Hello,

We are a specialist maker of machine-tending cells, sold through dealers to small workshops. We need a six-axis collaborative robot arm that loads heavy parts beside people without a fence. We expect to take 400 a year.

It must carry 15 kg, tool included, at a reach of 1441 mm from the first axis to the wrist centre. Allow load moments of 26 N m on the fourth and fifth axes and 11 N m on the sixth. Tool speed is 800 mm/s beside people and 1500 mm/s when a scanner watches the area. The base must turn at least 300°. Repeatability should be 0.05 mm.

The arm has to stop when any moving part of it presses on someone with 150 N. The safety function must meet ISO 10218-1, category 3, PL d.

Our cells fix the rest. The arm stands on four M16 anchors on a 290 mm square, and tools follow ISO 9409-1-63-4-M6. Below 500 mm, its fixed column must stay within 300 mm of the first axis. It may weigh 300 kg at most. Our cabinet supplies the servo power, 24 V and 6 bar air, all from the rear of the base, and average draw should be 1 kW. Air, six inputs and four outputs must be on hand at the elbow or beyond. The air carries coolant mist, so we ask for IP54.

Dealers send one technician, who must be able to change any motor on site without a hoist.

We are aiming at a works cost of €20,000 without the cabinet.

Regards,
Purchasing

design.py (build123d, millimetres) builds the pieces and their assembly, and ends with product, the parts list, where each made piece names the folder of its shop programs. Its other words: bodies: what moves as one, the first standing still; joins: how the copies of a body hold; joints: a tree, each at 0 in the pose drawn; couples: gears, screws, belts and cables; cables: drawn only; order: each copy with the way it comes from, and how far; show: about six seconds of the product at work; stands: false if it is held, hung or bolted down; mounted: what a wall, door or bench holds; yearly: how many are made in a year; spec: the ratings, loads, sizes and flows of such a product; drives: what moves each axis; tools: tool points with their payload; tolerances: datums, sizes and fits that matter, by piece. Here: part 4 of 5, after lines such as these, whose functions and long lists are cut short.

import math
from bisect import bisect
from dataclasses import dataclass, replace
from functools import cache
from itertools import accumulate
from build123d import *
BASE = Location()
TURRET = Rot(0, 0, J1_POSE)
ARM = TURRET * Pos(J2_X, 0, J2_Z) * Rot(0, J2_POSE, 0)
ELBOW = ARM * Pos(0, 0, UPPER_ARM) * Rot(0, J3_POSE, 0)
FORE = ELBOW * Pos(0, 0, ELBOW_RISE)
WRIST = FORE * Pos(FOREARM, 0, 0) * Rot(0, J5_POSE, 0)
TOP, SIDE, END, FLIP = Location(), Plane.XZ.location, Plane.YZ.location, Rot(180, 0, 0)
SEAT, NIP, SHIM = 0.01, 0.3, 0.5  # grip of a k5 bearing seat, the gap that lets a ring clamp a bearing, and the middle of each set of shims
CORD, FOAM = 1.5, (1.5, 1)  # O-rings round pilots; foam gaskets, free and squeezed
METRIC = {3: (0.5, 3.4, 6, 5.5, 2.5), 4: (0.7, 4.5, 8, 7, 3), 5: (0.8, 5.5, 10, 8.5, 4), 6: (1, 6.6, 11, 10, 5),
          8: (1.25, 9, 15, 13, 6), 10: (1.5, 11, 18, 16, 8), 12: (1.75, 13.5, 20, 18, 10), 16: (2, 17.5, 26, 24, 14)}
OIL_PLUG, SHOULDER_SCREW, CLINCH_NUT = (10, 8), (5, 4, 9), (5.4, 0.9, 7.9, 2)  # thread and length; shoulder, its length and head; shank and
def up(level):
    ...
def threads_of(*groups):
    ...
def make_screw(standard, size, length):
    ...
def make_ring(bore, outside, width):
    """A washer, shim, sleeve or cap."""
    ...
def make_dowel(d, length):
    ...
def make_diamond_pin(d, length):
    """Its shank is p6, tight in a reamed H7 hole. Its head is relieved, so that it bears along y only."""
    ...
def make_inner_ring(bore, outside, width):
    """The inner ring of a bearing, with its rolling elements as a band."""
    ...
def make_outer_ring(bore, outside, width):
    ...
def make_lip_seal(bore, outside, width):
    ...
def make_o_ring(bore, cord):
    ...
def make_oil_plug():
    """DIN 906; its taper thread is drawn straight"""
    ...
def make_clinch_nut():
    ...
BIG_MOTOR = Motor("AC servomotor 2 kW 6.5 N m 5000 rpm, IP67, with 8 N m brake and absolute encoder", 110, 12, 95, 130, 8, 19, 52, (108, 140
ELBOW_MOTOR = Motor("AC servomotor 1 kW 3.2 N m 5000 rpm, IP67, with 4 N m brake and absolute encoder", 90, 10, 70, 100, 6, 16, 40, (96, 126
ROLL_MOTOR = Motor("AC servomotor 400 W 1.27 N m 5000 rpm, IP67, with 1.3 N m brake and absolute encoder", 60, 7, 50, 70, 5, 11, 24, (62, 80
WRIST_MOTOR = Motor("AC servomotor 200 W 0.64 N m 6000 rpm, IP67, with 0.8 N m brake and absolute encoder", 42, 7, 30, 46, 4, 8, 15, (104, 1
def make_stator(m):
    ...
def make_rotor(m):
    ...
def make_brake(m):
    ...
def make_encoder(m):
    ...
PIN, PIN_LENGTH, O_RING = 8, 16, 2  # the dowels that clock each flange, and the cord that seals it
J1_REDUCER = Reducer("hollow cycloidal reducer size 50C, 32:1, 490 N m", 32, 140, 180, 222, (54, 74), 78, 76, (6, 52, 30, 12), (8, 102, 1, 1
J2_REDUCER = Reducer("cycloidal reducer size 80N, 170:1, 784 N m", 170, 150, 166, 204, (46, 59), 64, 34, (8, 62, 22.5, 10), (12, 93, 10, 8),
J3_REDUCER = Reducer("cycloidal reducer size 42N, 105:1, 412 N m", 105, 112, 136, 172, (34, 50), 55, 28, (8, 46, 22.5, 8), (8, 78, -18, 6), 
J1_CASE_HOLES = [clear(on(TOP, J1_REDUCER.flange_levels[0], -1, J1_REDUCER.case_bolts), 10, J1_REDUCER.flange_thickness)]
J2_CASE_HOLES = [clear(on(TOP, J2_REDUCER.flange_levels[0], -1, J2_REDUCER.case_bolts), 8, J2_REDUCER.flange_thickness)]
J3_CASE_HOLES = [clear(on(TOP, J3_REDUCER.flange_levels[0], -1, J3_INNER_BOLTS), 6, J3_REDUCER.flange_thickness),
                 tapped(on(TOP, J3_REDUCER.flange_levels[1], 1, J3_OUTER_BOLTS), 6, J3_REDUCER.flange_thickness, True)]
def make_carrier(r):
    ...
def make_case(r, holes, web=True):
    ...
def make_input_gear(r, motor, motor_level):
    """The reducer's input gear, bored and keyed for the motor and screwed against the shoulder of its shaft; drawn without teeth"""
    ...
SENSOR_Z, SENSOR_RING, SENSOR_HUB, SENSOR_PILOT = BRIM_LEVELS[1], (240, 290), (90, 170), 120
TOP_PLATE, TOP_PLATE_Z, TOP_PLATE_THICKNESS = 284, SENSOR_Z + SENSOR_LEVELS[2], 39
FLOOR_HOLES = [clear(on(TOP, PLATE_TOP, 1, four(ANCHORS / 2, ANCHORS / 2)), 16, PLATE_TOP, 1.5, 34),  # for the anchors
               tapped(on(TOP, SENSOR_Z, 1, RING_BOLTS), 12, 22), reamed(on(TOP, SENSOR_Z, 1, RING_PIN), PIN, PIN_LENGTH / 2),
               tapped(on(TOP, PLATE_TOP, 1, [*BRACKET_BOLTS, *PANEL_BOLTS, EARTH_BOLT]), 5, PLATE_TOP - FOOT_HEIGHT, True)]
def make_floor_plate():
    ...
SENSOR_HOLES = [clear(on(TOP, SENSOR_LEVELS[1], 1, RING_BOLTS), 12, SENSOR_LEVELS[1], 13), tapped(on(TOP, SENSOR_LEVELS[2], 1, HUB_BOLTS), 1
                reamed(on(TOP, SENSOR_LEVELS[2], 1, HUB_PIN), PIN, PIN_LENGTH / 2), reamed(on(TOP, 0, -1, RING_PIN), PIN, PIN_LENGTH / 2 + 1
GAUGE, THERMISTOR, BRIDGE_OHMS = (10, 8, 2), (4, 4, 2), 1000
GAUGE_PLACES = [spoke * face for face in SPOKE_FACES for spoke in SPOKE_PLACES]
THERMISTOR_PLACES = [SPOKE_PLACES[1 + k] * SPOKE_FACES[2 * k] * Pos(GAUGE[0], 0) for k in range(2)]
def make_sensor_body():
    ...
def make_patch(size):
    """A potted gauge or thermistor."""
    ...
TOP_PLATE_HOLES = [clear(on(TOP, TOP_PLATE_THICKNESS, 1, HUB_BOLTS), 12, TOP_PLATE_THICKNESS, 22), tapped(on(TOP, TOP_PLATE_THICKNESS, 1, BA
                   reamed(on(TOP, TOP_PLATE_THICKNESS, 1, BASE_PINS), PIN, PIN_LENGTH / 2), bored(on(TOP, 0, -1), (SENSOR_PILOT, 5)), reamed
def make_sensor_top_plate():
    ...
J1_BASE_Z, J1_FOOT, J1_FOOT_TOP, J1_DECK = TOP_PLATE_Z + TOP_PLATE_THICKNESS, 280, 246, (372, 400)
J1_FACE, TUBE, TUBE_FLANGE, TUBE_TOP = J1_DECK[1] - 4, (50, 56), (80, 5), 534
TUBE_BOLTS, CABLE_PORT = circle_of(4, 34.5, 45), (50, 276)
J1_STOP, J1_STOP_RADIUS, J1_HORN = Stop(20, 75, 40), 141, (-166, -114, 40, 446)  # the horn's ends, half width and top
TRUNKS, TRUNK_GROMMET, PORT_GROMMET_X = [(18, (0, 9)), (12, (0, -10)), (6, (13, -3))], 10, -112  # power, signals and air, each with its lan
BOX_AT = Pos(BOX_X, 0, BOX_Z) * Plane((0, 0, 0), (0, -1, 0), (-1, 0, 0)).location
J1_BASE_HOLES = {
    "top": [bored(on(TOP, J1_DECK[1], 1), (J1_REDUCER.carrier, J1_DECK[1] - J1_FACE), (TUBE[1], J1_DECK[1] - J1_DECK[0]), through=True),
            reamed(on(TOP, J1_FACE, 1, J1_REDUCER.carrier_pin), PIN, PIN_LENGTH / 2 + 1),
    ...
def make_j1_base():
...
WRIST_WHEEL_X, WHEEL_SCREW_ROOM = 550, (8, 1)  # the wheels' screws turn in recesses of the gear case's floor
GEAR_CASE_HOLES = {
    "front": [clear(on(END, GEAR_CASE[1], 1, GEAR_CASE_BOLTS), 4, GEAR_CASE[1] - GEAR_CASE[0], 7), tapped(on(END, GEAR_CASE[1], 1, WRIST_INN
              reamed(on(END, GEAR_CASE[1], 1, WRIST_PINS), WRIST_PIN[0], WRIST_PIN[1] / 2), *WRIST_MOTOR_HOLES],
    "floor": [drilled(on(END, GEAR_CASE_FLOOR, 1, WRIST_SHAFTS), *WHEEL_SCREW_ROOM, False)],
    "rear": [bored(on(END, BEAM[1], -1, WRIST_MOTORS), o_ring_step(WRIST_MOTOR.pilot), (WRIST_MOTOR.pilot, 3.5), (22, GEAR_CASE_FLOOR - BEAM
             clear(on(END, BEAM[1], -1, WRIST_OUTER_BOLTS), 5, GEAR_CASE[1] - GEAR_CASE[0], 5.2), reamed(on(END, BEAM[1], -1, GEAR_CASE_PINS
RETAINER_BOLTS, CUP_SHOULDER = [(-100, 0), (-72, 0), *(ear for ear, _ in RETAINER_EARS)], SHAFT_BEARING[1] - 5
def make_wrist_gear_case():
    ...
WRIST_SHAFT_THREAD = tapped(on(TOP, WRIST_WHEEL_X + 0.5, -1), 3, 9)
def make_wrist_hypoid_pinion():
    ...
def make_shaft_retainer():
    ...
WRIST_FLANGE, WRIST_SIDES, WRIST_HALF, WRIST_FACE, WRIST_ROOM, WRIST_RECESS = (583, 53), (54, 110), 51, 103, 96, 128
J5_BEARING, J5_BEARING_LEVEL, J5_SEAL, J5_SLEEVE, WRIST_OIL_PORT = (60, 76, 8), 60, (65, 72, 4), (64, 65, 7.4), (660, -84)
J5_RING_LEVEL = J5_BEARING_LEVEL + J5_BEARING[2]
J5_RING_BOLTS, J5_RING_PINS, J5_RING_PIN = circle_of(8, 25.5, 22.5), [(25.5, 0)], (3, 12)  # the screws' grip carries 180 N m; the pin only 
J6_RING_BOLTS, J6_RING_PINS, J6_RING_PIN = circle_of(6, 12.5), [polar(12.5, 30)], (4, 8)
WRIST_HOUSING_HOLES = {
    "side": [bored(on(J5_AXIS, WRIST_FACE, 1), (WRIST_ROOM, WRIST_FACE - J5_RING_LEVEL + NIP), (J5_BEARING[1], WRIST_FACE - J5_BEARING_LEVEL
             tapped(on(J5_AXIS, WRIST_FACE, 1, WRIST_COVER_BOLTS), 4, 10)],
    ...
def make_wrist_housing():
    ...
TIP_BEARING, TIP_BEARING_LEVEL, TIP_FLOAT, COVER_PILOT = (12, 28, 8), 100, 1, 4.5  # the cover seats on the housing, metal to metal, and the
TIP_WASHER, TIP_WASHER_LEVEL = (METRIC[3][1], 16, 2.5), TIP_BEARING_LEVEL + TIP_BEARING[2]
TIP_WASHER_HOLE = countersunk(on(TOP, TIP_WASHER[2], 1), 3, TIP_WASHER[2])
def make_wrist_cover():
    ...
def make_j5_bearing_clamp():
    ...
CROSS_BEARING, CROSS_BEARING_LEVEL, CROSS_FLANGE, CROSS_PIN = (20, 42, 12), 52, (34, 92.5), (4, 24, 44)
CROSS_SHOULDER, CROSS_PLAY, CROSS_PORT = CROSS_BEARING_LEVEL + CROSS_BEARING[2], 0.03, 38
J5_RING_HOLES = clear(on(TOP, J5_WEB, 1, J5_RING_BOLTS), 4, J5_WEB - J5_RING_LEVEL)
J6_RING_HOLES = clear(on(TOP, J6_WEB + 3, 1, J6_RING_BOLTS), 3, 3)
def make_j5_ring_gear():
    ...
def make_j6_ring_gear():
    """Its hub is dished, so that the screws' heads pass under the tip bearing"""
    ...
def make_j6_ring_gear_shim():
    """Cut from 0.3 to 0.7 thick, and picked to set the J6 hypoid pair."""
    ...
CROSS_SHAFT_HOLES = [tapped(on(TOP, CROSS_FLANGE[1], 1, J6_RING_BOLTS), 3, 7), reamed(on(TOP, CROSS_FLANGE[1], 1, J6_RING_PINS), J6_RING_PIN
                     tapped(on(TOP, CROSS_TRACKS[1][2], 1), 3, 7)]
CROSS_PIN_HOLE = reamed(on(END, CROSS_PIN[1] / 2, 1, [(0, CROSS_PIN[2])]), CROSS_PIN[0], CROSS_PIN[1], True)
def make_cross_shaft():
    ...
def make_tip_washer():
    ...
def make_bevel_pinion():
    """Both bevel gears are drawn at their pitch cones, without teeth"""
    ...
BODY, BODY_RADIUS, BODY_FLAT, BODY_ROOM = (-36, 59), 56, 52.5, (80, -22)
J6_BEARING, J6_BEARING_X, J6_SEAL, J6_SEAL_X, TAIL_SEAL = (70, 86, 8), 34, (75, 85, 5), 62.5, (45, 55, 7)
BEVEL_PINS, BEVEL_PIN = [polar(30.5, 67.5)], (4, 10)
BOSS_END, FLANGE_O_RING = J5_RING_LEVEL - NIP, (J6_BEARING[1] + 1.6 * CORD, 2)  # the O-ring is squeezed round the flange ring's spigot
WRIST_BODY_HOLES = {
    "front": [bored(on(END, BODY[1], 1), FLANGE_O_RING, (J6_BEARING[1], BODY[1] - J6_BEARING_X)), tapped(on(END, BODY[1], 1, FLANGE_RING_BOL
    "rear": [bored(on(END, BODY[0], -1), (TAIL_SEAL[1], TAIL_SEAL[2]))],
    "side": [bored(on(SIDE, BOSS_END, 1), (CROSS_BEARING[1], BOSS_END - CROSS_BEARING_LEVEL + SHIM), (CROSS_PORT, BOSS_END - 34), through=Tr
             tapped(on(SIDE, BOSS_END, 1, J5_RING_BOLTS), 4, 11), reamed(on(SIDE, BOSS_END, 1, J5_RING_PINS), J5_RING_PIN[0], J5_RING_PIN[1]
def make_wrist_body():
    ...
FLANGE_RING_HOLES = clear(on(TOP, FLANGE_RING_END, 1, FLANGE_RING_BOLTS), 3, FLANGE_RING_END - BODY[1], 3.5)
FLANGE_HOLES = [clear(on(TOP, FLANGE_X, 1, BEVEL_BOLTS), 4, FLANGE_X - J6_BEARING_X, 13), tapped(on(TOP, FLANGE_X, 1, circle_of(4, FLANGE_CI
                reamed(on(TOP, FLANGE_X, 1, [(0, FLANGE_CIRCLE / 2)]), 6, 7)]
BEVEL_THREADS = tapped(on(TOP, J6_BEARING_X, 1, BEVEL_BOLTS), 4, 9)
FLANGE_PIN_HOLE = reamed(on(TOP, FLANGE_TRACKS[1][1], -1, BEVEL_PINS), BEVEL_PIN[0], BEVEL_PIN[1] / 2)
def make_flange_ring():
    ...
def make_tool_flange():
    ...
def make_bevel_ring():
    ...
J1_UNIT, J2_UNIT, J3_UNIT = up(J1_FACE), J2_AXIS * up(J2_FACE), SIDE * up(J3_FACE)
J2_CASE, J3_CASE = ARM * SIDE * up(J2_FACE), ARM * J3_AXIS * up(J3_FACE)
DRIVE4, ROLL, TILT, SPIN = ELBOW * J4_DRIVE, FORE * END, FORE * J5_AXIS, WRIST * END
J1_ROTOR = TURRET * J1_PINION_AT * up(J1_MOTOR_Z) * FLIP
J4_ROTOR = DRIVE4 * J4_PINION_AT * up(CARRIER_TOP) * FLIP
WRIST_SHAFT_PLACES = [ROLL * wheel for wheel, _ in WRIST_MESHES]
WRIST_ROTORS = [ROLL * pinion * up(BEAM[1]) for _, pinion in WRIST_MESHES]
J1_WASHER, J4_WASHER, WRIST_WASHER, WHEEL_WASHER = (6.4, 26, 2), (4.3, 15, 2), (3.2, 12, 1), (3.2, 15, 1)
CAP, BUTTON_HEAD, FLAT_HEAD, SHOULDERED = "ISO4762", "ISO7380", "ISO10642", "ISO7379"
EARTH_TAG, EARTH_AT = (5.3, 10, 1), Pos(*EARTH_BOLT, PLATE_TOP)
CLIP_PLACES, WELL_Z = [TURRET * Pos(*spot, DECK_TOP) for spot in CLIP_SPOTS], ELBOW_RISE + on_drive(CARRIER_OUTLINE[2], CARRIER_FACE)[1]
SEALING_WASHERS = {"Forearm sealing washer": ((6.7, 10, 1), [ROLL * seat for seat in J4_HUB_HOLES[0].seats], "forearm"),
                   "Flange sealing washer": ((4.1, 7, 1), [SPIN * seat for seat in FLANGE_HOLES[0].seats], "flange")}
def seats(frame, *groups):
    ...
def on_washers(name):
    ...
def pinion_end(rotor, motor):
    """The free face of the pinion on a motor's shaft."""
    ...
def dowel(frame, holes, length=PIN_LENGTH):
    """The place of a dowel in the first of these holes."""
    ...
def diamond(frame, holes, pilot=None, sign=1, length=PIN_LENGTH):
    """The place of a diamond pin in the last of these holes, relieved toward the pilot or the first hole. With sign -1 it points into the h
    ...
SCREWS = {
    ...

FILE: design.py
    **{f"{axis} wheel screw": (f"{axis} shaft", BUTTON_HEAD, 3, 8, [shaft * up(WRIST_WHEEL_X - WHEEL_WASHER[2]) * FLIP]) for axis, shaft in zip(("J5", "J6"), WRIST_SHAFT_PLACES)},
    "J5 ring gear screw": ("wrist", CAP, 4, 14, seats(WRIST * SIDE, J5_RING_HOLES)),
    "Flange ring screw": ("wrist", CAP, 3, 16, seats(SPIN, FLANGE_RING_HOLES)),
    "J6 ring gear screw": ("cross shaft", CAP, 3, 8, seats(WRIST * SIDE, J6_RING_HOLES)),
    "Cross shaft screw": ("cross shaft", FLAT_HEAD, 3, 8, seats(WRIST * SIDE * up(TIP_WASHER_LEVEL), TIP_WASHER_HOLE)),
    "Bevel ring screw": ("flange", CAP, 4, 35, on_washers("Flange sealing washer")),
}
# Short screws, those that turn with a gear and those that open into a sealed room go in with thread lock.
LOCKED = {name: f"{name}, thread lock" for name in SCREWS if name.removesuffix(" screw") in (
    "Bracket", "Panel", "Sensor box", "Cover bracket", "Clamp", "Clamp lip", "Clip", "Rear plate", "Button plate", "J4 carrier", "J4 motor", "Wrist junction", "Wrist motor", "Retainer", "J5 clamp", "Centre gear", "Cross shaft", "Bevel ring")
    or name.endswith(("pinion screw", "wheel screw", "ring gear screw"))}
SCREWS = {LOCKED.get(name, name): row for name, row in SCREWS.items()}
# name: body, diameter, length, places, the piece that it is pressed into
DOWELS = {
    "Sensor ring diamond pin": ("base", PIN, PIN_LENGTH, diamond(BASE, FLOOR_HOLES[2], BASE), "Floor plate-1"),
    "Sensor hub diamond pin": ("base", PIN, PIN_LENGTH, diamond(up(SENSOR_Z), SENSOR_HOLES[2], BASE), "Sensor body-1"),
    "J1 base dowel": ("base", PIN, PIN_LENGTH, dowel(up(TOP_PLATE_Z), TOP_PLATE_HOLES[2]), "Sensor top plate-1"),
    "J1 base diamond pin": ("base", PIN, PIN_LENGTH, diamond(up(TOP_PLATE_Z), TOP_PLATE_HOLES[2]), "Sensor top plate-1"),
    "J1 carrier diamond pin": ("base", PIN, PIN_LENGTH, diamond(BASE, J1_BASE_HOLES["top"][1], BASE, -1), "J1 reducer carrier-1"),
    "J1 case diamond pin": ("turret", PIN, PIN_LENGTH, diamond(TURRET, TURRET_HOLES["under"][2], TURRET, -1), "J1 reducer case-1"),
    "J2 carrier diamond pin": ("turret", PIN, PIN_LENGTH, diamond(TURRET, TURRET_HOLES["cup"][1], ARM, -1), "J2 reducer carrier-1"),
    "J2 case diamond pin": ("upper arm", PIN, PIN_LENGTH, diamond(ARM, ARM_HOLES["inner"][4], ARM, -1), "J2 reducer case-1"),
    "J3 case diamond pin": ("upper arm", PIN, PIN_LENGTH, diamond(ARM, ARM_HOLES["inner"][5], ELBOW, -1), "J3 reducer case-1"),
    "J3 carrier diamond pin": ("elbow", PIN, PIN_LENGTH, diamond(ELBOW, ELBOW_HOLES["reducer"][1], ELBOW, -1), "J3 reducer carrier-1"),
    "J4 carrier dowel": ("elbow", *CARRIER_PIN, dowel(DRIVE4, CARRIER_HOLES["inner"][1], CARRIER_PIN[1]), "J4 carrier-1"),
    "J4 carrier diamond pin": ("elbow", *CARRIER_PIN, diamond(DRIVE4, CARRIER_HOLES["inner"][1], length=CARRIER_PIN[1]), "J4 carrier-1"),
    "J4 ring gear diamond pin": ("forearm", *HUB_DOWEL, diamond(ROLL, J4_HUB_HOLES[2], ROLL, length=HUB_DOWEL[1]), "J4 hub-1"),
    "Forearm diamond pin": ("forearm", *HUB_DOWEL, diamond(ROLL, J4_HUB_HOLES[3], ROLL, length=HUB_DOWEL[1]), "J4 hub-1"),
    "Gear case dowel": ("forearm", *WRIST_PIN, dowel(FORE, FOREARM_HOLES["front"][1]), "Forearm-1"),
    "Gear case diamond pin": ("forearm", *WRIST_PIN, diamond(FORE, FOREARM_HOLES["front"][1]), "Forearm-1"),
    "Wrist dowel": ("forearm", *WRIST_PIN, dowel(FORE, GEAR_CASE_HOLES["front"][2]), "Wrist gear case-1"),
    "Wrist diamond pin": ("forearm", *WRIST_PIN, diamond(FORE, GEAR_CASE_HOLES["front"][2]), "Wrist gear case-1"),
    "J5 ring gear diamond pin": ("wrist", *J5_RING_PIN, diamond(WRIST, WRIST_BODY_HOLES["side"][2], WRIST, length=J5_RING_PIN[1]), "Wrist body-1"),
    "J6 ring gear diamond pin": ("cross shaft", *J6_RING_PIN, diamond(WRIST * SIDE, CROSS_SHAFT_HOLES[1], WRIST, length=J6_RING_PIN[1]), "Cross shaft-1"),
    "Bevel ring diamond pin": ("flange", *BEVEL_PIN, diamond(SPIN, FLANGE_PIN_HOLE, SPIN, length=BEVEL_PIN[1]), "Tool flange-1"),
    "Bevel pinion pin": ("cross shaft", *CROSS_PIN[:2], [seat * up(-CROSS_PIN[1]) for seat in seats(WRIST * SIDE, CROSS_PIN_HOLE)], "Cross shaft-1"),
}
# J1 to J3 run about 2 degrees past their ranges before these meet; the wrist axes have no stops. Peak torque and weight press with 9, 21 and 9 kN. The pins give way at 22, 40 and 23 kN,
# and take the 50, 55 and 30 J of full speed in 4 mm or less; the lugs then bear 90, 125 and 120 MPa. name: pin, mouths of its holes, body, the piece that it is pressed into
STOPS = {"J1": (J1_STOP, J1_BASE_HOLES["horn"][0].seats, "base", "J1 base-1"), "J2": (J2_STOP, seats(TURRET, TURRET_HOLES["cup"][2]), "turret", "Turret-1"),
         "J3": (J3_STOP, seats(ELBOW, ELBOW_HOLES["reducer"][2]), "elbow", "Elbow housing-1")}
# They are picked at assembly, to set tooth contact, backlash and the preload of the wrist shafts. name: bore and outside, places, body
SHIMS = {
    "J4 pinion shim": ((TAPER_BEARING[0], 21), [DRIVE4 * J4_WHEEL_AT * up(TAPER_LEVELS[0] - SHIM)], "J4 shaft"),
    "Wrist shaft shim": ((CUP_SHOULDER, SHAFT_BEARING[1]), [ROLL * Pos(*spot, level) for level in (SHAFT_BORE_END - SHIM, GEAR_CASE[1]) for spot in WRIST_SHAFTS], "forearm"),
    "J5 bearing shim": ((J5_SEAL[1], J5_BEARING[1]), [TILT * up(J5_BEARING_LEVEL - SHIM)], "forearm"),
    "Cross shaft shim": ((CROSS_PORT, CROSS_BEARING[1]), [TILT * up(level) for level in (CROSS_BEARING_LEVEL - SHIM, CROSS_SHOULDER)], "wrist"),
    "Bevel ring shim": ((J6_BEARING[0], 76), [SPIN * up(J6_BEARING_X - SHIM)], "flange"),
}
OIL_PLUGS = {"J1": (J1_BASE_HOLES["drain"][0].seats, "base"), "J4": (seats(ELBOW, *ELBOW_HOLES["oil"][::2]), "elbow"), "Wrist": (seats(FORE, *WRIST_HOUSING_HOLES["oil"][::2]), "forearm"),
             "J2": (seats(TURRET, TURRET_HOLES["oil"][0]), "turret"), "J3": (seats(ELBOW, ELBOW_HOLES["grease"][0]), "elbow"), "Upper arm": (seats(ARM, *ARM_HOLES["oil"][::2]), "upper arm")}

# name: sizes, catalogue name, places, the inner and the outer ring's body, grams
BEARINGS = {
    "Centre gear bearing": (CENTRE_BEARING, "ball bearing 6813, 65 x 85 x 10", [TURRET * up(CENTRE_BEARING_Z)], ["centre gear"], "turret", 130),
    "J4 bearing": (J4_BEARING, "crossed roller bearing RB9016, 90 x 130 x 16", [ROLL * up(J4_BEARING_X)], ["forearm"], "elbow", 750),
    "J4 shaft bearing": (TAPER_BEARING, "tapered roller bearing 30202, 15 x 35 x 11.75", [DRIVE4 * Pos(*J4_SHAFT_SPOT, level) for level in TAPER_LEVELS], ["J4 shaft"] * 2, "elbow", 54),
    "Wrist shaft bearing": (SHAFT_BEARING, "tapered roller bearing 30202, 15 x 35 x 11.75", [ROLL * Pos(*spot, level) for spot in WRIST_SHAFTS for level in SHAFT_BEARING_LEVELS], ["J5 shaft"] * 2 + ["J6 shaft"] * 2, "forearm", 54),
    "J5 bearing": (J5_BEARING, "crossed roller bearing RA6008, 60 x 76 x 8", [TILT * up(J5_BEARING_LEVEL)], ["wrist"], "forearm", 90),
    "Cross shaft bearing": (CROSS_BEARING, "deep groove ball bearing 6004, 20 x 42 x 12", [TILT * up(CROSS_BEARING_LEVEL)], ["cross shaft"], "wrist", 69),
    "Cross shaft tip bearing": (TIP_BEARING, "deep groove ball bearing 6001, 12 x 28 x 8", [TILT * up(TIP_BEARING_LEVEL)], ["cross shaft"], "forearm", 22),
    "J6 bearing": (J6_BEARING, "crossed roller bearing RA7008, 70 x 86 x 8", [SPIN * up(J6_BEARING_X)], ["flange"], "wrist", 100),
}
# name: sizes, place, body, the piece that it is pressed into
SEALS = {
    "Cable tube seal": (TUBE_SEAL, TURRET * up(TUBE_SEAL_Z + TUBE_SEAL[2]) * FLIP, "turret", "Turret-1"),
    "J4 front seal": (J4_FRONT_SEAL, ROLL * up(FRONT_RING_END) * FLIP, "elbow", "Drum front ring-1"),
    "J4 rear seal": (J4_REAR_SEAL, ROLL * up(PARTITION_LEVELS[0]), "elbow", "Drum partition-1"),
    "J5 seal": (J5_SEAL, TILT * up(WRIST_SIDES[0] + 0.5), "forearm", "Wrist housing-1"),
    "J6 front seal": (J6_SEAL, SPIN * up(J6_SEAL_X + J6_SEAL[2]) * FLIP, "wrist", "Flange ring-1"),
    "J6 rear seal": (TAIL_SEAL, SPIN * up(BODY[0]), "wrist", "Wrist body-1"),
}
# name: motor, place of its case, of its rotor, the link that carries it
MOTORS = {"J1": (BIG_MOTOR, TURRET * J1_MOTOR_AT, J1_ROTOR, "turret"), "J2": (BIG_MOTOR, TURRET * J2_MOTOR_AT, TURRET * J2_MOTOR_AT, "turret"),
          "J3": (ELBOW_MOTOR, ELBOW * J3_MOTOR_AT, ELBOW * J3_MOTOR_AT, "elbow"), "J4": (ROLL_MOTOR, ELBOW * J4_MOTOR_AT, J4_ROTOR, "elbow"),
          "J5": (WRIST_MOTOR, FORE * WRIST_MOTOR_PLACES[0], WRIST_ROTORS[0], "forearm"), "J6": (WRIST_MOTOR, FORE * WRIST_MOTOR_PLACES[1], WRIST_ROTORS[1], "forearm")}
# name: reducer, place of its carrier and of its case
REDUCERS = {"J1": (J1_REDUCER, J1_UNIT, TURRET * J1_UNIT), "J2": (J2_REDUCER, TURRET * J2_UNIT, J2_CASE), "J3": (J3_REDUCER, ELBOW * J3_UNIT, J3_CASE)}
# name: bore, middle plane, body. The partition, the J4 carrier, the wrist cover and both faces of the wrist gear case go on with flange sealant
PILOT_O_RINGS = {
    "Cable tube": (TUBE[1], up(J1_DECK[0] + 0.4 * CORD), "base"), "Front ring": (J4_BEARING[1], ROLL * up(DRUM[1] + NIP - 0.4 * CORD), "elbow"),
    "Flange ring": (J6_BEARING[1], SPIN * up(BODY[1] - FLANGE_O_RING[1] / 2), "wrist"),
    **{f"{axis} motor": (m.pilot, case * up(0.4 * CORD), link) for axis, (m, case, _, link) in MOTORS.items()},
}
CARRIER_CAP = (TAPER_BEARING[1], 6)


def screws(name):
    _, standard, size, length, places = SCREWS[name]
    return [place * make_screw(standard, size, length) for place in places]


def pins(name):
    _, d, length, places, _ = DOWELS[name]
    return [place * (make_diamond_pin if "diamond" in name else make_dowel)(d, length) for place in places]


def stop_pins(name):
    return [seat * STOPS[name][0].pin() for seat in STOPS[name][1]]


def shims(name):
    return [place * make_ring(*SHIMS[name][0], SHIM) for place in SHIMS[name][1]]


def sealing_washers(name):
    return [place * make_ring(*SEALING_WASHERS[name][0]) for place in SEALING_WASHERS[name][1]]


def pilot_o_ring(name):
    return PILOT_O_RINGS[name][1] * make_o_ring(PILOT_O_RINGS[name][0], CORD)


def inner_rings(name):
    return [place * make_inner_ring(*BEARINGS[name][0]) for place in BEARINGS[name][2]]


def outer_rings(name):
    return [place * make_outer_ring(*BEARINGS[name][0]) for place in BEARINGS[name][2]]


def seal(name):
    return SEALS[name][1] * make_lip_seal(*SEALS[name][0])


def motor(axis, make):
    size, case, rotor, _ = MOTORS[axis]
    return (rotor if make is make_rotor else case) * make(size)


def o_ring(axis, on_case):
    bore, level = REDUCERS[axis][0].o_rings[on_case]
    return REDUCERS[axis][1 + on_case] * up(level) * make_o_ring(bore, O_RING)


if __name__ == "__main__":
    bracket, shroud_stop, board, standoff, clamp = make_shroud_bracket(), make_shroud_stop(), make_sensor_board(), make_standoff(), make_harness_clamp()
    gauge, thermistor, button, gland = make_patch(GAUGE), make_patch(THERMISTOR), make_button(), make_cable_gland()
    clip, well_grommet, wrist_pinion, wrist_wheel = make_harness_clip(), make_grommet(), make_spur(WRIST_PINION), make_spur(WRIST_WHEEL)
    hypoid_pinion, oil_plug, core_plug, clinch_nut = make_wrist_hypoid_pinion(), make_oil_plug(), make_core_plug(), make_clinch_nut()
    assembly = Compound(children=[
        BASE * make_floor_plate(),  # Floor plate-1
        up(SENSOR_Z) * make_sensor_body(),  # Sensor body-1
        *[place * gauge for place in GAUGE_PLACES],  # Strain gauge
        *[place * thermistor for place in THERMISTOR_PLACES],  # Sensor thermistor
        up(TOP_PLATE_Z) * make_sensor_top_plate(),  # Sensor top plate-1
        BASE * make_j1_base(),  # J1 base-1
        up(J1_DECK[0]) * make_cable_tube(),  # Cable tube-1
        Pos(PORT_GROMMET_X, 0, CABLE_PORT[1]) * Rot(0, 90, 0) * make_trunk_grommet(CABLE_PORT[0]),  # Base grommet-1
        EARTH_AT * make_ring(*EARTH_TAG),  # Earth tag-1
        BOX_AT * make_sensor_box(),  # Sensor box-1
        BOX_AT * up(BOX[2]) * make_sensor_box_gasket(),  # Sensor box gasket-1
        BOX_AT * up(BOX[2] + FOAM[1]) * make_sensor_box_lid(),  # Sensor box lid-1
        *[BOX_AT * place * board for place in BOARD_PLACES],  # Sensor board
        *[BOX_AT * Pos(*spot, BOX_FLOOR) * standoff for spot in STANDOFF_SPOTS],  # Standoff
        *[seat * gland for seat in seats(BOX_AT, GLAND_HOLES)],  # Cable gland
        *[Rot(0, 0, angle) * bracket for angle in (0, 180)],  # Shroud bracket
        BASE * make_lower_front_shroud(),  # Lower front shroud-1
        BASE * make_lower_rear_shroud(),  # Lower rear shroud-1
        *[place * shroud_stop for place in SHROUD_STOP_PLACES],  # Shroud stop
        BASE * make_upper_front_shroud(),  # Upper front shroud-1
        BASE * make_upper_rear_shroud(),  # Upper rear shroud-1
        BASE * make_connector_panel(),  # Connector panel-1
        *[seat * up(-PANEL_SHEET) * FLIP * clinch_nut for seat in PANEL_NUTS.seats],  # Panel nut
        PANEL_AT * Pos(*CONNECTOR_SPOTS[0]) * make_panel_insert(CONNECTORS[0], CONNECTOR_BOLTS, CONNECTOR_PINS[0]),  # Power connector-1
        PANEL_AT * Pos(*CONNECTOR_SPOTS[1]) * make_panel_insert(CONNECTORS[1], CONNECTOR_BOLTS, CONNECTOR_PINS[1]),  # Signal connector-1
        PANEL_AT * Pos(*BATTERY_SPOT) * make_panel_insert(BATTERY_CASE, BATTERY_BOLTS),  # Battery case-1
        PANEL_AT * Pos(*AIR_SPOT) * make_air_coupling(AIR_THREADS[0]),  # Air coupling-1
        PANEL_AT * Pos(*AIR_SPOT, -PANEL_SHEET - 4) * make_ring(12, 18, 4),  # Air coupling nut-1
        J1_UNIT * make_carrier(J1_REDUCER),  # J1 reducer carrier-1
        TURRET * J1_UNIT * make_case(J1_REDUCER, J1_CASE_HOLES, web=False),  # J1 reducer case-1
        TURRET * J1_UNIT * CENTRE_GEAR_AT * make_j1_input_sleeve(),  # J1 reducer input-1
        TURRET * CENTRE_GEAR_AT * make_centre_gear(),  # Centre gear-1
        pinion_end(J1_ROTOR, BIG_MOTOR) * FLIP * make_spur(J1_PINION),  # J1 pinion-1
        pinion_end(J1_ROTOR, BIG_MOTOR) * make_ring(*J1_WASHER),  # J1 pinion washer-1
        TURRET * make_turret(),  # Turret-1
        TURRET * up(RIM_LEVELS[0]) * make_turntable_rim(),  # Turntable rim-1
        TURRET * up(J1_MOTOR_Z) * make_harness_junction(),  # Harness junction-1
        TURRET * up(J1_MOTOR_Z - TRUNK_GROMMET) * make_trunk_grommet(TUBE[1] + 2),  # Turret grommet-1
        *[place * clip for place in CLIP_PLACES],  # Harness clip
        TURRET * VENT_THREAD.seats[0] * make_vent(),  # Gear room vent-1
        TURRET * make_cover_bracket(),  # Cover bracket-1
        TURRET * make_j1_motor_cover(),  # J1 motor cover-1
        TURRET * HARNESS_GROMMET_AT * make_harness_grommet(),  # Harness grommet-1
        TURRET * make_j2_motor_cover(),  # J2 motor cover-1
        TURRET * J2_UNIT * make_carrier(J2_REDUCER),  # J2 reducer carrier-1
        J2_CASE * make_case(J2_REDUCER, J2_CASE_HOLES),  # J2 reducer case-1
        TURRET * J2_UNIT * Rot(0, 0, 90) * make_input_gear(J2_REDUCER, BIG_MOTOR, SHOULDER_WALL[0] - J2_FACE),  # J2 reducer input-1
        ARM * make_upper_arm(),  # Upper arm-1
        *[seat * up(-CORE_PLUG[1] - 1) * core_plug for seat in seats(ARM, ARM_HOLES["inner"][6])],  # Core plug
        *[ARM * place * clamp for place in CLAMP_PLACES],  # Harness clamp
        ELBOW * J3_UNIT * make_carrier(J3_REDUCER),  # J3 reducer carrier-1
        J3_CASE * make_case(J3_REDUCER, J3_CASE_HOLES),  # J3 reducer case-1
        ELBOW * J3_UNIT * make_input_gear(J3_REDUCER, ELBOW_MOTOR, ELBOW_PLATE[0] - J3_FACE),  # J3 reducer input-1
        ELBOW * make_elbow_housing(),  # Elbow housing-1
        ELBOW * J3_COVER_AT * make_j3_motor_cover(),  # J3 motor cover-1
        ELBOW * BREAKOUT_AT * make_harness_breakout(),  # Harness breakout-1
        ELBOW * ELBOW_BOX_AT * make_elbow_connector_box(),  # Elbow connector box-1
        ELBOW * ELBOW_BOX_AT * Pos(ELBOW_BOX[0] / 2, 0) * make_tool_socket(),  # Tool socket-1
        ELBOW * ELBOW_BOX_AT * AIR_WAYS[0].seats[0] * make_air_coupling(AIR_THREADS[1]),  # Air outlet-1
        *[ELBOW * Pos(*spot, WELL_Z) * well_grommet for spot in CABLE_WELLS],  # Cable grommet
        DRIVE4 * make_j4_carrier(),  # J4 carrier-1
        DRIVE4 * J4_WHEEL_AT * make_j4_hypoid_pinion(),  # J4 hypoid pinion-1
        DRIVE4 * J4_WHEEL_AT * up(J4_WHEEL_LEVEL) * make_spur(J4_WHEEL),  # J4 spur wheel-1
        DRIVE4 * J4_WHEEL_AT * up(TAPER_LEVELS[1] + TAPER_BEARING[2]) * make_ring(TAPER_BEARING[0], *LOCKNUT),  # J4 shaft nut-1
        DRIVE4 * Pos(*J4_SHAFT_SPOT, CARRIER_BOSS[1] - CARRIER_CAP[1]) * make_ring(0, *CARRIER_CAP),  # J4 carrier cap-1
        pinion_end(J4_ROTOR, ROLL_MOTOR) * FLIP * make_spur(J4_PINION),  # J4 pinion-1
        pinion_end(J4_ROTOR, ROLL_MOTOR) * make_ring(*J4_WASHER),  # J4 pinion washer-1
        ELBOW * J4_COVER_AT * make_j4_motor_cover(),  # J4 motor cover-1
        ROLL * make_j4_ring_gear(),  # J4 ring gear-1
        ROLL * up(J4_SHIM_X) * make_j4_ring_gear_shim(),  # J4 ring gear shim-1
        ROLL * make_j4_hub(),  # J4 hub-1
        ROLL * make_drum_front_ring(),  # Drum front ring-1
        ROLL * make_drum_partition(),  # Drum partition-1
        ROLL * up(DRUM[0] - REAR_PLATE[1]) * make_drum_rear_plate(),  # Drum rear plate-1
        ELBOW * make_button_plate(),  # Button plate-1
        ELBOW * Pos(*BUTTON_SPOTS[0], PAD_Z + BUTTON_SHEET) * button,  # Red button-1
        ELBOW * Pos(*BUTTON_SPOTS[1], PAD_Z + BUTTON_SHEET) * button,  # White button-1
        *[ELBOW * Pos(*spot, PAD_Z - 3) * make_ring(BUTTON[0], 20, 3) for spot in BUTTON_SPOTS],  # Button nut
        FORE * make_forearm(),  # Forearm-1
        FORE * SIDE * up(BEAM_SIDES[1]) * make_forearm_gasket(),  # Forearm gasket-1
        FORE * FORE_COVER_AT * make_forearm_cover(),  # Forearm cover-1
        FORE * SIDE * up(BEAM_SIDES[0] + FORE_WALL) * make_wrist_junction(),  # Wrist junction-1
        FORE * SIDE * Pos(FORE_PORT[0], 0, BEAM_SIDES[0] + FORE_WALL) * make_port_grommet(),  # Port grommet-1
        FORE * make_wrist_gear_case(),  # Wrist gear case-1
        *[pinion_end(rotor, WRIST_MOTOR) * FLIP * wrist_pinion for rotor in WRIST_ROTORS],  # Wrist pinion
        *[pinion_end(rotor, WRIST_MOTOR) * make_ring(*WRIST_WASHER) for rotor in WRIST_ROTORS],  # Wrist pinion washer
        *[shaft * up(WRIST_WHEEL_X) * wrist_wheel for shaft in WRIST_SHAFT_PLACES],  # Wrist spur wheel
        *[shaft * up(WRIST_WHEEL_X - WHEEL_WASHER[2]) * make_ring(*WHEEL_WASHER) for shaft in WRIST_SHAFT_PLACES],  # Wrist wheel washer
        WRIST_SHAFT_PLACES[0] * hypoid_pinion,  # J5 hypoid pinion-1
        WRIST_SHAFT_PLACES[1] * hypoid_pinion,  # J6 hypoid pinion-1
        ROLL * up(GEAR_CASE[1] - RETAINER) * make_shaft_retainer(),  # Shaft retainer-1
        FORE * make_wrist_housing(),  # Wrist housing-1
        TILT * up(J5_RING_LEVEL) * make_j5_bearing_clamp(),  # J5 bearing clamp-1
        TILT * up(WRIST_FACE) * make_wrist_cover(),  # Wrist cover-1
        WRIST * SIDE * make_j5_ring_gear(),  # J5 ring gear-1
        WRIST * SIDE * make_j6_ring_gear(),  # J6 ring gear-1
        WRIST * SIDE * up(CROSS_FLANGE[1]) * make_j6_ring_gear_shim(),  # J6 ring gear shim-1
        WRIST * SIDE * make_cross_shaft(),  # Cross shaft-1
        WRIST * SIDE * up(TIP_WASHER_LEVEL) * make_tip_washer(),  # Cross shaft washer-1
        WRIST * SIDE * make_bevel_pinion(),  # Bevel pinion-1
        WRIST * make_wrist_body(),  # Wrist body-1
        WRIST * SIDE * up(BODY_FLAT) * make_ring(*J5_SLEEVE),  # J5 wear sleeve-1
        SPIN * make_flange_ring(),  # Flange ring-1
        SPIN * make_bevel_ring(),  # Bevel ring-1
        SPIN * make_tool_flange(),  # Tool flange-1
        motor("J1", make_stator),  # J1 motor stator-1
        motor("J1", make_rotor),  # J1 motor rotor-1
        motor("J1", make_brake),  # J1 motor brake-1
        motor("J1", make_encoder),  # J1 motor encoder-1
        motor("J2", make_stator),  # J2 motor stator-1
        motor("J2", make_rotor),  # J2 motor rotor-1
        motor("J2", make_brake),  # J2 motor brake-1
        motor("J2", make_encoder),  # J2 motor encoder-1
        motor("J3", make_stator),  # J3 motor stator-1
        motor("J3", make_rotor),  # J3 motor rotor-1
        motor("J3", make_brake),  # J3 motor brake-1
        motor("J3", make_encoder),  # J3 motor encoder-1
        motor("J4", make_stator),  # J4 motor stator-1
        motor("J4", make_rotor),  # J4 motor rotor-1
        motor("J4", make_brake),  # J4 motor brake-1
        motor("J4", make_encoder),  # J4 motor encoder-1
        motor("J5", make_stator),  # J5 motor stator-1
        motor("J5", make_rotor),  # J5 motor rotor-1
        motor("J5", make_brake),  # J5 motor brake-1
        motor("J5", make_encoder),  # J5 motor encoder-1
        motor("J6", make_stator),  # J6 motor stator-1
        motor("J6", make_rotor),  # J6 motor rotor-1
        motor("J6", make_brake),  # J6 motor brake-1
        motor("J6", make_encoder),  # J6 motor encoder-1
        o_ring("J1", False),  # J1 carrier O-ring-1
        o_ring("J1", True),  # J1 case O-ring-1
        o_ring("J2", False),  # J2 carrier O-ring-1
        o_ring("J2", True),  # J2 case O-ring-1
        o_ring("J3", False),  # J3 carrier O-ring-1
        o_ring("J3", True),  # J3 case O-ring-1
        *inner_rings("Centre gear bearing"),  # Centre gear bearing inner ring
        *outer_rings("Centre gear bearing"),  # Centre gear bearing outer ring
        *inner_rings("J4 bearing"),  # J4 bearing inner ring
        *outer_rings("J4 bearing"),  # J4 bearing outer ring
        *inner_rings("J4 shaft bearing"),  # J4 shaft bearing inner ring
        *outer_rings("J4 shaft bearing"),  # J4 shaft bearing outer ring
        *inner_rings("Wrist shaft bearing"),  # Wrist shaft bearing inner ring
        *outer_rings("Wrist shaft bearing"),  # Wrist shaft bearing outer ring
        *inner_rings("J5 bearing"),  # J5 bearing inner ring
        *outer_rings("J5 bearing"),  # J5 bearing outer ring
        *inner_rings("Cross shaft bearing"),  # Cross shaft bearing inner ring
        *outer_rings("Cross shaft bearing"),  # Cross shaft bearing outer ring
        *inner_rings("Cross shaft tip bearing"),  # Cross shaft tip bearing inner ring
        *outer_rings("Cross shaft tip bearing"),  # Cross shaft tip bearing outer ring
        *inner_rings("J6 bearing"),  # J6 bearing inner ring
        *outer_rings("J6 bearing"),  # J6 bearing outer ring
        seal("Cable tube seal"),  # Cable tube seal-1

        seal("J4 front seal"),  # J4 front seal-1
        seal("J4 rear seal"),  # J4 rear seal-1
        seal("J5 seal"),  # J5 seal-1
        seal("J6 front seal"),  # J6 front seal-1
        seal("J6 rear seal"),  # J6 rear seal-1
        pilot_o_ring("Cable tube"),  # Cable tube O-ring-1
        pilot_o_ring("Front ring"),  # Front ring O-ring-1
        pilot_o_ring("Flange ring"),  # Flange ring O-ring-1
        pilot_o_ring("J1 motor"),  # J1 motor O-ring-1
        pilot_o_ring("J2 motor"),  # J2 motor O-ring-1
        pilot_o_ring("J3 motor"),  # J3 motor O-ring-1
        pilot_o_ring("J4 motor"),  # J4 motor O-ring-1
        pilot_o_ring("J5 motor"),  # J5 motor O-ring-1
        pilot_o_ring("J6 motor"),  # J6 motor O-ring-1
        *sealing_washers("Forearm sealing washer"),  # Forearm sealing washer
        *sealing_washers("Flange sealing washer"),  # Flange sealing washer
        *[seat * oil_plug for seat in OIL_PLUGS["J1"][0]],  # J1 oil plug
        *[seat * oil_plug for seat in OIL_PLUGS["J2"][0]],  # J2 oil plug
        *[seat * oil_plug for seat in OIL_PLUGS["J3"][0]],  # J3 oil plug
        *[seat * oil_plug for seat in OIL_PLUGS["Upper arm"][0]],  # Upper arm oil plug
        *[seat * oil_plug for seat in OIL_PLUGS["J4"][0]],  # J4 oil plug
        *[seat * oil_plug for seat in OIL_PLUGS["Wrist"][0]],  # Wrist oil plug
        *shims("J4 pinion shim"),  # J4 pinion shim
        *shims("Wrist shaft shim"),  # Wrist shaft shim
        *shims("J5 bearing shim"),  # J5 bearing shim
        *shims("Cross shaft shim"),  # Cross shaft shim
        *shims("Bevel ring shim"),  # Bevel ring shim
        *stop_pins("J1"),  # J1 stop pin
        *stop_pins("J2"),  # J2 stop pin
        *stop_pins("J3"),  # J3 stop pin
        *pins("Sensor ring diamond pin"),  # Sensor ring diamond pin
        *pins("Sensor hub diamond pin"),  # Sensor hub diamond pin
        *pins("J1 base dowel"),  # J1 base dowel
        *pins("J1 base diamond pin"),  # J1 base diamond pin
        *pins("J1 carrier diamond pin"),  # J1 carrier diamond pin
        *pins("J1 case diamond pin"),  # J1 case diamond pin
        *pins("J2 carrier diamond pin"),  # J2 carrier diamond pin
        *pins("J2 case diamond pin"),  # J2 case diamond pin
        *pins("J3 case diamond pin"),  # J3 case diamond pin
        *pins("J3 carrier diamond pin"),  # J3 carrier diamond pin
        *pins("J4 carrier dowel"),  # J4 carrier dowel
        *pins("J4 carrier diamond pin"),  # J4 carrier diamond pin
        *pins("J4 ring gear diamond pin"),  # J4 ring gear diamond pin
        *pins("Forearm diamond pin"),  # Forearm diamond pin
        *pins("Gear case dowel"),  # Gear case dowel
        *pins("Gear case diamond pin"),  # Gear case diamond pin
        *pins("Wrist dowel"),  # Wrist dowel
        *pins("Wrist diamond pin"),  # Wrist diamond pin
        *pins("J5 ring gear diamond pin"),  # J5 ring gear diamond pin
        *pins("J6 ring gear diamond pin"),  # J6 ring gear diamond pin
        *pins("Bevel ring diamond pin"),  # Bevel ring diamond pin
        *pins("Bevel pinion pin"),  # Bevel pinion pin
        *screws("Sensor ring screw"),  # Sensor ring screw
        *screws("Sensor hub screw"),  # Sensor hub screw
        *screws("J1 base screw"),  # J1 base screw
        *screws("J1 carrier screw"),  # J1 carrier screw
        *screws("Cable tube screw"),  # Cable tube screw
        *screws("Bracket screw, thread lock"),  # Bracket screw, thread lock
        *screws("Panel screw, thread lock"),  # Panel screw, thread lock
        *screws("Earth screw"),  # Earth screw
        *screws("Connector screw"),  # Connector screw
        *screws("Sensor box screw, thread lock"),  # Sensor box screw, thread lock
        *screws("Board screw"),  # Board screw
        *screws("Lid screw"),  # Lid screw
        *screws("Shroud screw"),  # Shroud screw
        *screws("J1 case screw"),  # J1 case screw
        *screws("Centre gear screw, thread lock"),  # Centre gear screw, thread lock
        *screws("J1 pinion screw, thread lock"),  # J1 pinion screw, thread lock
        *screws("Rim screw"),  # Rim screw
        *screws("J1 motor screw"),  # J1 motor screw
        *screws("J2 motor screw"),  # J2 motor screw
        *screws("J2 pinion screw, thread lock"),  # J2 pinion screw, thread lock
        *screws("J2 carrier screw"),  # J2 carrier screw
        *screws("Junction screw"),  # Junction screw
        *screws("Clip screw, thread lock"),  # Clip screw, thread lock
        *screws("Cover bracket screw, thread lock"),  # Cover bracket screw, thread lock
        *screws("Shoulder cover screw"),  # Shoulder cover screw
        *screws("J2 case screw"),  # J2 case screw
        *screws("J3 inner case screw"),  # J3 inner case screw
        *screws("J3 outer case screw"),  # J3 outer case screw
        *screws("Clamp screw, thread lock"),  # Clamp screw, thread lock
        *screws("Clamp lip screw, thread lock"),  # Clamp lip screw, thread lock
        *screws("J3 carrier screw"),  # J3 carrier screw
        *screws("J3 motor screw"),  # J3 motor screw
        *screws("J3 pinion screw, thread lock"),  # J3 pinion screw, thread lock
        *screws("J3 cover screw"),  # J3 cover screw
        *screws("Breakout screw"),  # Breakout screw
        *screws("Connector box screw"),  # Connector box screw
        *screws("Front ring screw"),  # Front ring screw
        *screws("Partition screw"),  # Partition screw
        *screws("Rear plate screw, thread lock"),  # Rear plate screw, thread lock
        *screws("Button plate screw, thread lock"),  # Button plate screw, thread lock
        *screws("J4 carrier screw, thread lock"),  # J4 carrier screw, thread lock
        *screws("J4 motor screw, thread lock"),  # J4 motor screw, thread lock
        *screws("J4 cover screw"),  # J4 cover screw
        *screws("J4 pinion screw, thread lock"),  # J4 pinion screw, thread lock
        *screws("Forearm screw"),  # Forearm screw
        *screws("J4 ring gear screw, thread lock"),  # J4 ring gear screw, thread lock
        *screws("Wrist junction screw, thread lock"),  # Wrist junction screw, thread lock
        *screws("Forearm cover screw"),  # Forearm cover screw
        *screws("Gear case screw"),  # Gear case screw
        *screws("Wrist motor screw, thread lock"),  # Wrist motor screw, thread lock
        *screws("Wrist outer screw"),  # Wrist outer screw
        *screws("Wrist inner screw"),  # Wrist inner screw
        *screws("Retainer screw, thread lock"),  # Retainer screw, thread lock
        *screws("J5 clamp screw, thread lock"),  # J5 clamp screw, thread lock
        *screws("Wrist cover screw"),  # Wrist cover screw
        *screws("J5 pinion screw, thread lock"),  # J5 pinion screw, thread lock
        *screws("J6 pinion screw, thread lock"),  # J6 pinion screw, thread lock
        *screws("J5 wheel screw, thread lock"),  # J5 wheel screw, thread lock
        *screws("J6 wheel screw, thread lock"),  # J6 wheel screw, thread lock
        *screws("J5 ring gear screw, thread lock"),  # J5 ring gear screw, thread lock
        *screws("Flange ring screw"),  # Flange ring screw
        *screws("J6 ring gear screw, thread lock"),  # J6 ring gear screw, thread lock
        *screws("Cross shaft screw, thread lock"),  # Cross shaft screw, thread lock
        *screws("Bevel ring screw, thread lock"),  # Bevel ring screw, thread lock
    ])


# ---------------------------------------------------------------- the product
GREEN, BLACK, SHROUD_BLACK, STEEL = "#62c832 paint", "black paint", "#141c2a plastic", "steel"
GREEN_PLASTIC, GEAR_STEEL, ALUMINIUM, CAST_ALUMINIUM = "#62c832 plastic", "case-hardening steel 16MnCr5", "aluminium 6061-T6", "aluminium A356"
SHEET, PLATE, SPONGE = "steel DC01", "mild steel S235", "foam"  # the foam is closed-cell EPDM
MADE = {
    "Floor plate": ("ductile iron", "#141c2a paint", FLOOR_HOLES), "Sensor body": ("alloy steel 42CrMo4", "blackened steel", SENSOR_HOLES),
    "Sensor top plate": ("structural steel S355", "blackened steel", TOP_PLATE_HOLES), "J1 base": ("cast iron", BLACK, sum(J1_BASE_HOLES.values(), [])),
    "Cable tube": ("steel C45", "blackened steel", []), "Sensor box": (ALUMINIUM, "aluminium", [*BOX_HOLES, GLAND_HOLES]), "Sensor box lid": ("aluminium 5052-H32", "aluminium", []),
    "Sensor board": ("FR4", "green plastic", []), "Shroud bracket": (PLATE, "zinc steel", BRACKET_THREADS), "Connector panel": (SHEET, "zinc steel", []),
    "Lower front shroud": ("ABS", SHROUD_BLACK, []), "Lower rear shroud": ("ABS", SHROUD_BLACK, []), "Upper front shroud": ("ABS", SHROUD_BLACK, []), "Upper rear shroud": ("ABS", SHROUD_BLACK, []),
    "Centre gear": (GEAR_STEEL, STEEL, []), "J1 pinion": (GEAR_STEEL, STEEL, []), "Turret": ("cast iron", GREEN, sum(TURRET_HOLES.values(), [])),
    "Turntable rim": ("aluminium 5052-H32", GREEN, []), "Cover bracket": (PLATE, "zinc steel", COVER_BRACKET_HOLES),
    "J1 motor cover": ("ABS", GREEN_PLASTIC, []), "J2 motor cover": ("ABS", GREEN_PLASTIC, []),
    "Upper arm": (CAST_ALUMINIUM, GREEN, sum(ARM_HOLES.values(), [])), "Harness clamp": (PLATE, "blackened steel", [LIP_THREADS]),
    "Elbow housing": (CAST_ALUMINIUM, GREEN, sum(ELBOW_HOLES.values(), [])), "J3 motor cover": ("ABS", GREEN_PLASTIC, []), "J4 motor cover": ("ABS", "black plastic", []),
    "J4 carrier": (CAST_ALUMINIUM, BLACK, sum(CARRIER_HOLES.values(), [])), "J4 spur wheel": (GEAR_STEEL, STEEL, []), "J4 pinion": (GEAR_STEEL, STEEL, []),
    "J4 hub": ("steel C45", "blackened steel", J4_HUB_HOLES), "Drum front ring": ("steel C45", "blackened steel", []), "Drum partition": (ALUMINIUM, "aluminium", []),
    "Drum rear plate": (SHEET, BLACK, []), "Button plate": (SHEET, BLACK, []),
    "Forearm": (CAST_ALUMINIUM, GREEN, sum(FOREARM_HOLES.values(), [])), "Forearm gasket": (SPONGE, "black rubber", []), "Forearm cover": ("ABS", GREEN_PLASTIC, []),
    "Wrist gear case": (ALUMINIUM, GREEN, sum(GEAR_CASE_HOLES.values(), [])), "Wrist pinion": (GEAR_STEEL, STEEL, []), "Wrist spur wheel": (GEAR_STEEL, STEEL, []),
    "Shaft retainer": (PLATE, "blackened steel", []), "Wrist housing": (CAST_ALUMINIUM, GREEN, sum(WRIST_HOUSING_HOLES.values(), [])), "J5 bearing clamp": (SHEET, "blackened steel", []),
    "J6 ring gear shim": (SHEET, STEEL, []), "Wrist cover": (ALUMINIUM, GREEN, []), "Cross shaft": ("alloy steel 42CrMo4", STEEL, CROSS_SHAFT_HOLES),
    "Wrist body": (CAST_ALUMINIUM, GREEN, sum(WRIST_BODY_HOLES.values(), [])), "Flange ring": ("steel C45", "blackened steel", []), "Tool flange": ("steel C45", "blackened steel", FLANGE_HOLES),
    "Sensor box gasket": (SPONGE, "black rubber", []), "Harness grommet": (SPONGE, "black rubber", []), "J4 ring gear shim": (SHEET, STEEL, []), "Shroud stop": ("ABS", SHROUD_BLACK, []),
}


def bought(name, finish, material, grams, *holes, threads=()):
    return {"bought": name, "finish": finish, "material": material, "grams": grams, "threads": threads_of(*holes) + list(threads)}


def thread(male, d, pitch, start, end):
    return [{"male": male, "d": d, "pitch": pitch, "from": [0, 0, start], "to": [0, 0, end]}]


def grams_of(bore, outside, width, density=7.85):
    return round((outside ** 2 - bore ** 2) * width * density * math.pi / 4000, 1)


J4_SET, J5_SET, J6_SET = (f"hypoid reducer set {ratio}:1, hardened and lapped" for ratio in (J4_HYPOID_RATIO, J5_HYPOID_RATIO, J6_HYPOID_RATIO))
BEVEL_SET, ELBOW_BOX_NAME = f"spiral bevel reducer set {BEVEL_RATIO}:1, hardened and lapped", "connector box with terminals, air way and tool socket, 7 inputs and 5 outputs, IP65"
pieces = {name: {"folder": name.lower().replace(" ", "_"), "material": material, "finish": finish, "threads": threads_of(*holes)} for name, (material, finish, holes) in MADE.items()}
pieces |= {name: {"bought": f"{standard} M{size}x{length}", "finish": "zinc steel" if name == "Shroud screw" else "blackened steel"} for name, (_, standard, size, length, _) in SCREWS.items()}
pieces |= {name: bought("socket shoulder screw {} x {}, M{}, like ISO 7379".format(*SHOULDER_SCREW[:2], size), "blackened steel", "steel", 3, threads=thread(True, size, METRIC[size][0], -SHOULDER_SCREW[1], -length))
           for name, (_, standard, size, length, _) in SCREWS.items() if standard == SHOULDERED}
pieces |= {name: bought(f"diamond locating pin {d} x {length}, hardened and ground, shank p6", STEEL, "steel", round(d * d * length / 190, 1)) if "diamond" in name else {"bought": f"ISO2338 {d}x{length}"}
           for name, (_, d, length, _, _) in DOWELS.items()}
pieces |= {f"{name} stop pin": bought(f"pull dowel ISO 8733, {s.d} m6 x {s.length}, unhardened", GREEN if name == "J2" else "blackened steel", "steel", grams_of(0, s.d, s.length) - 7) for name, (s, *_) in STOPS.items()}
pieces |= {name: bought("shim ring {} x {} x {}".format(*size, SHIM), STEEL, "steel", grams_of(*size, SHIM)) for name, (size, _, _) in SHIMS.items()}
pieces |= {name: bought("steel washer with bonded NBR lip, {} x {} x {}".format(*size), STEEL, "steel", grams_of(*size)) for name, (size, _, _) in SEALING_WASHERS.items()}
pieces |= {f"{name} O-ring": {"bought": f"ORING {bore}x{CORD}"} for name, (bore, _, _) in PILOT_O_RINGS.items()}
pieces |= {f"{name} oil plug": bought("taper pipe plug DIN 906 M10 x 1", "zinc steel", "steel", 4, threads=thread(True, OIL_PLUG[0], 1, 0, -OIL_PLUG[1])) for name in OIL_PLUGS}
pieces |= {f"{name} {ring} ring": bought(kind, STEEL, "bearing steel", grams / 2) for name, (_, kind, _, _, _, grams) in BEARINGS.items() for ring in ("inner", "outer")}
pieces |= {name: bought("lip seal {} x {} x {}, NBR".format(*size), "black rubber", "rubber NBR", size[0] // 4) for name, (size, _, _, _) in SEALS.items()}
for axis, (m, _, _, _) in MOTORS.items():
    pieces |= {f"{axis} motor stator": bought(m.name, "black paint", "steel", m.grams[0], m.holes), f"{axis} motor rotor": bought(m.name, STEEL, "steel", m.grams[1], m.end_hole),
               f"{axis} motor brake": bought(m.name, "dark grey paint", "steel", m.grams[2]), f"{axis} motor encoder": bought(m.name, "red plastic", "plastic", m.grams[3])}
for (axis, (r, _, _)), holes in zip(REDUCERS.items(), (J1_CASE_HOLES, J2_CASE_HOLES, J3_CASE_HOLES)):
    pieces |= {f"{axis} reducer carrier": bought(r.name, STEEL, "steel", r.grams[0], r.carrier_holes), f"{axis} reducer case": bought(r.name, BLACK if axis == "J1" else GREEN, "steel", r.grams[1], *holes),
               f"{axis} reducer input": bought(r.name, STEEL, "steel", r.grams[2], *[SLEEVE_THREADS] * (axis == "J1")),
               f"{axis} carrier O-ring": {"bought": f"ORING {r.o_rings[0][0]}x{O_RING}"}, f"{axis} case O-ring": {"bought": f"ORING {r.o_rings[1][0]}x{O_RING}"}}
pieces |= {
    "Strain gauge": bought("semiconductor shear gauge patch, 1 kohm full bridge, potted, with solder pads", "orange plastic", "plastic", 0.3),
    "Sensor thermistor": bought("surface thermistor 10 kohm, potted", "black plastic", "plastic", 0.1),
    "Standoff": bought("brass standoff M3 x 8, male and female", "brass", "brass", 2, STANDOFF_THREAD, threads=thread(True, 3, 0.5, 0, 0.5 - BOX_FLOOR)),
    "Cable gland": bought("cable gland M12 x 1.5, IP68", "nickel", "brass", 12, threads=thread(True, GLAND_HOLES.size, GLAND_HOLES.pitch, 0, -BOX_WALL)),
    "Gear room vent": bought("breather cap M10 x 1", "black plastic", "plastic", 10, threads=thread(True, VENT_THREAD.size, VENT_THREAD.pitch, 0, -8)),
    "Power connector": bought("keyed panel connector, 36 pins, 500 V 25 A, IP65", "light grey paint", "aluminium", 300),
    "Signal connector": bought("keyed panel connector, 72 pins, 50 V 5 A, IP65", "light grey paint", "aluminium", 240),
    "Battery case": bought("sealed encoder battery case with gasketed cap, 0.5 A fuse and four alkaline C cells, 6 V, IP65", "black plastic", "plastic", 330),
    "Air coupling": bought("bulkhead air coupling for 6 mm hose, M12 x 1", "nickel", "brass", 20, threads=thread(True, 12, 1, 0, -AIR_THREADS[0])),
    "Air outlet": bought("screw-in air coupling for 6 mm hose, M12 x 1", "nickel", "brass", 14, threads=thread(True, 12, 1, 0, -AIR_THREADS[1])),
    "Panel nut": {"bought": "CLINCH M4"}, "Earth tag": bought("serrated ring terminal M5, 4 mm2", "nickel", "copper", 0.5),
    "Port grommet": bought("slit grommet for a 26 mm hole and two 9 mm cables, IP67", "black rubber", "rubber NBR", 4),
    **{name: bought(f"slit strain-relief grommet for a {hole} mm hole and cables of 18, 12 and 6 mm", "black rubber", "rubber NBR", grams)
       for name, hole, grams in (("Base grommet", CABLE_PORT[0], 19), ("Turret grommet", TUBE[1] + 2, 27))},
    "Harness clip": bought("rubber-lined P-clip DIN 3016, 19 x 20", "zinc steel", "steel", 16),
    "J5 wear sleeve": bought("ground wear sleeve {} x {} x {}".format(*J5_SLEEVE), STEEL, "stainless steel 304", grams_of(*J5_SLEEVE)),
    "Bevel pinion pin": bought("coiled spring pin ISO 8748, {} x {}".format(*CROSS_PIN[:2]), STEEL, "spring steel", 2),
    "Air coupling nut": bought("ring nut M12 x 1", "nickel", "brass", 5, threads=thread(False, 12, 1, 0, 4)),
    "Harness junction": bought("harness junction block with keyed sockets and air union, 500 V 25 A, potted, IP65", "black plastic", "plastic", 280),
    "Harness breakout": bought("harness breakout with strain relief, 19 mm", "black plastic", "plastic", 70),
    "Elbow connector box": bought(ELBOW_BOX_NAME, "black plastic", "plastic", 220, AIR_WAYS[0]), "Tool socket": bought(ELBOW_BOX_NAME, "white plastic", "plastic", 15),
    "Cable grommet": bought("slit grommet for an 18 mm hole and cables of 9 and 3 mm", "black rubber", "rubber EPDM", 2),
    "Wrist junction": bought("junction block with keyed sockets, 250 V 6 A", "black plastic", "plastic", 70),
    "Red button": bought("stop push button 16 mm, two break contacts, 24 V, potted lead, IP67", "red plastic", "plastic", 20, threads=thread(True, BUTTON[0], 1, 0, -12)),
    "White button": bought("restart push button 16 mm, 24 V, potted lead, IP67", "white plastic", "plastic", 20, threads=thread(True, BUTTON[0], 1, 0, -12)),
    "Button nut": bought("ring nut M16 x 1", "nickel", "brass", 3, threads=thread(False, BUTTON[0], 1, 0, 3)),
    "Core plug": bought("core plug DIN 443, 25 mm", GREEN, "steel", 6), "J4 carrier cap": bought("end cap seal 35 x 6, NBR", "black rubber", "rubber NBR", 8),
    **{name: bought("shaft end washer {} x {} x {}".format(*size), STEEL, "steel", grams_of(*size))
       for name, size in (("J1 pinion washer", J1_WASHER), ("J4 pinion washer", J4_WASHER), ("Wrist pinion washer", WRIST_WASHER), ("Wrist wheel washer", WHEEL_WASHER))},
    "Cross shaft washer": bought("countersunk shaft end washer {} x {} x {}".format(*TIP_WASHER), STEEL, "steel", grams_of(*TIP_WASHER)),
    "J4 shaft nut": bought("self-locking shaft nut GUK M15 x 1, with nylon insert", STEEL, "steel", 15, threads=thread(False, TAPER_BEARING[0], 1, 0, LOCKNUT[1])),
    "J4 hypoid pinion": bought(J4_SET, STEEL, "steel", 170, threads=thread(True, TAPER_BEARING[0], 1, J4_SHAFT_END, J4_SHAFT_END - 10)), "J4 ring gear": bought(J4_SET, STEEL, "steel", 1500),
    "J5 hypoid pinion": bought(J5_SET, STEEL, "steel", 180, WRIST_SHAFT_THREAD), "J5 ring gear": bought(J5_SET, STEEL, "steel", 210),
    "J6 hypoid pinion": bought(J6_SET, STEEL, "steel", 180, WRIST_SHAFT_THREAD), "J6 ring gear": bought(J6_SET, STEEL, "steel", 230),
    "Bevel pinion": bought(BEVEL_SET, STEEL, "steel", 90), "Bevel ring": bought(BEVEL_SET, STEEL, "steel", 380, BEVEL_THREADS),
}


def copies(name, count):
    return [f"{name}-{k + 1}" for k in range(count)]


def one(*names):
    return [f"{name}-1" for name in names]


def motor_parts(axis):
    return one(*(f"{axis} motor {part}" for part in ("stator", "brake", "encoder", "rotor")))


def reducer_parts(axis):
    return one(*(f"{axis} reducer {part}" for part in ("carrier", "case", "input")))


bodies = {
    "base": one("Floor plate"),
    "turret": one("Turret", "Turntable rim", "Gear room vent", "Harness junction", "Cover bracket", "J1 motor cover", "J2 motor cover", "J1 reducer case", "J1 case O-ring", "J2 reducer carrier", "J2 carrier O-ring",
                  "Turret grommet", "Harness grommet") + copies("Harness clip", len(CLIP_SPOTS)),
    "upper arm": one("Upper arm", "J2 reducer case", "J2 case O-ring", "J3 reducer case", "J3 case O-ring") + copies("Core plug", len(CORE_HOLES)) + copies("Harness clamp", 2),
    "elbow": one("Elbow housing", "J3 reducer carrier", "J3 carrier O-ring", "J3 motor cover", "Harness breakout", "Elbow connector box", "Tool socket", "Air outlet", "J4 carrier", "J4 carrier cap", "J4 motor cover",
                 "Drum front ring", "Drum partition", "Drum rear plate", "Button plate", "Red button", "White button") + copies("Button nut", 2) + copies("Cable grommet", len(CABLE_WELLS)),
    "forearm": one("Forearm", "J4 hub", "J4 ring gear", "J4 ring gear shim", "Forearm gasket", "Forearm cover", "Port grommet", "Wrist junction", "Wrist gear case", "Shaft retainer", "Wrist housing", "J5 bearing clamp", "Wrist cover"),
    "wrist": one("Wrist body", "J5 wear sleeve", "J5 ring gear", "Flange ring"), "flange": one("Tool flange", "Bevel ring"),
    "centre gear": one("Centre gear", "J1 reducer input"), "J1 rotor": one("J1 pinion", "J1 pinion washer"), "J2 rotor": one("J2 reducer input"), "J3 rotor": one("J3 reducer input"),
    "J4 shaft": one("J4 hypoid pinion", "J4 spur wheel", "J4 shaft nut"), "J4 rotor": one("J4 pinion", "J4 pinion washer"), "cross shaft": one("Cross shaft", "Cross shaft washer", "J6 ring gear", "J6 ring gear shim", "Bevel pinion"),
    **{f"{axis} shaft": [f"{axis} hypoid pinion-1", f"Wrist spur wheel-{k}", f"Wrist wheel washer-{k}"] for k, axis in ((1, "J5"), (2, "J6"))},
    **{f"{axis} rotor": [f"Wrist pinion-{k}", f"Wrist pinion washer-{k}"] for k, axis in ((1, "J5"), (2, "J6"))},
}
for name, (body, *_, places) in SCREWS.items():
    bodies[body] += copies(name, len(places))
for name, (body, _, _, places, _) in DOWELS.items():
    bodies[body] += copies(name, len(places))
for name, (_, _, _, shafts, housing, _) in BEARINGS.items():
    for k, shaft in enumerate(shafts, 1):
        bodies[shaft].append(f"{name} inner ring-{k}")
        bodies[housing].append(f"{name} outer ring-{k}")
for name, (_, _, body, _) in SEALS.items():
    bodies[body] += one(name)
for name, (_, places, body, _) in STOPS.items():
    bodies[body] += copies(f"{name} stop pin", len(places))
for name, (_, places, body) in (SHIMS | SEALING_WASHERS).items():
    bodies[body] += copies(name, len(places))
for name, (_, _, body) in PILOT_O_RINGS.items():
    bodies[body] += one(f"{name} O-ring")
for name, (places, body) in OIL_PLUGS.items():
    bodies[body] += copies(f"{name} oil plug", len(places))
for axis, (_, _, _, link) in MOTORS.items():
    bodies[link] += motor_parts(axis)[:3]
    bodies[f"{axis} rotor"] += motor_parts(axis)[3:]
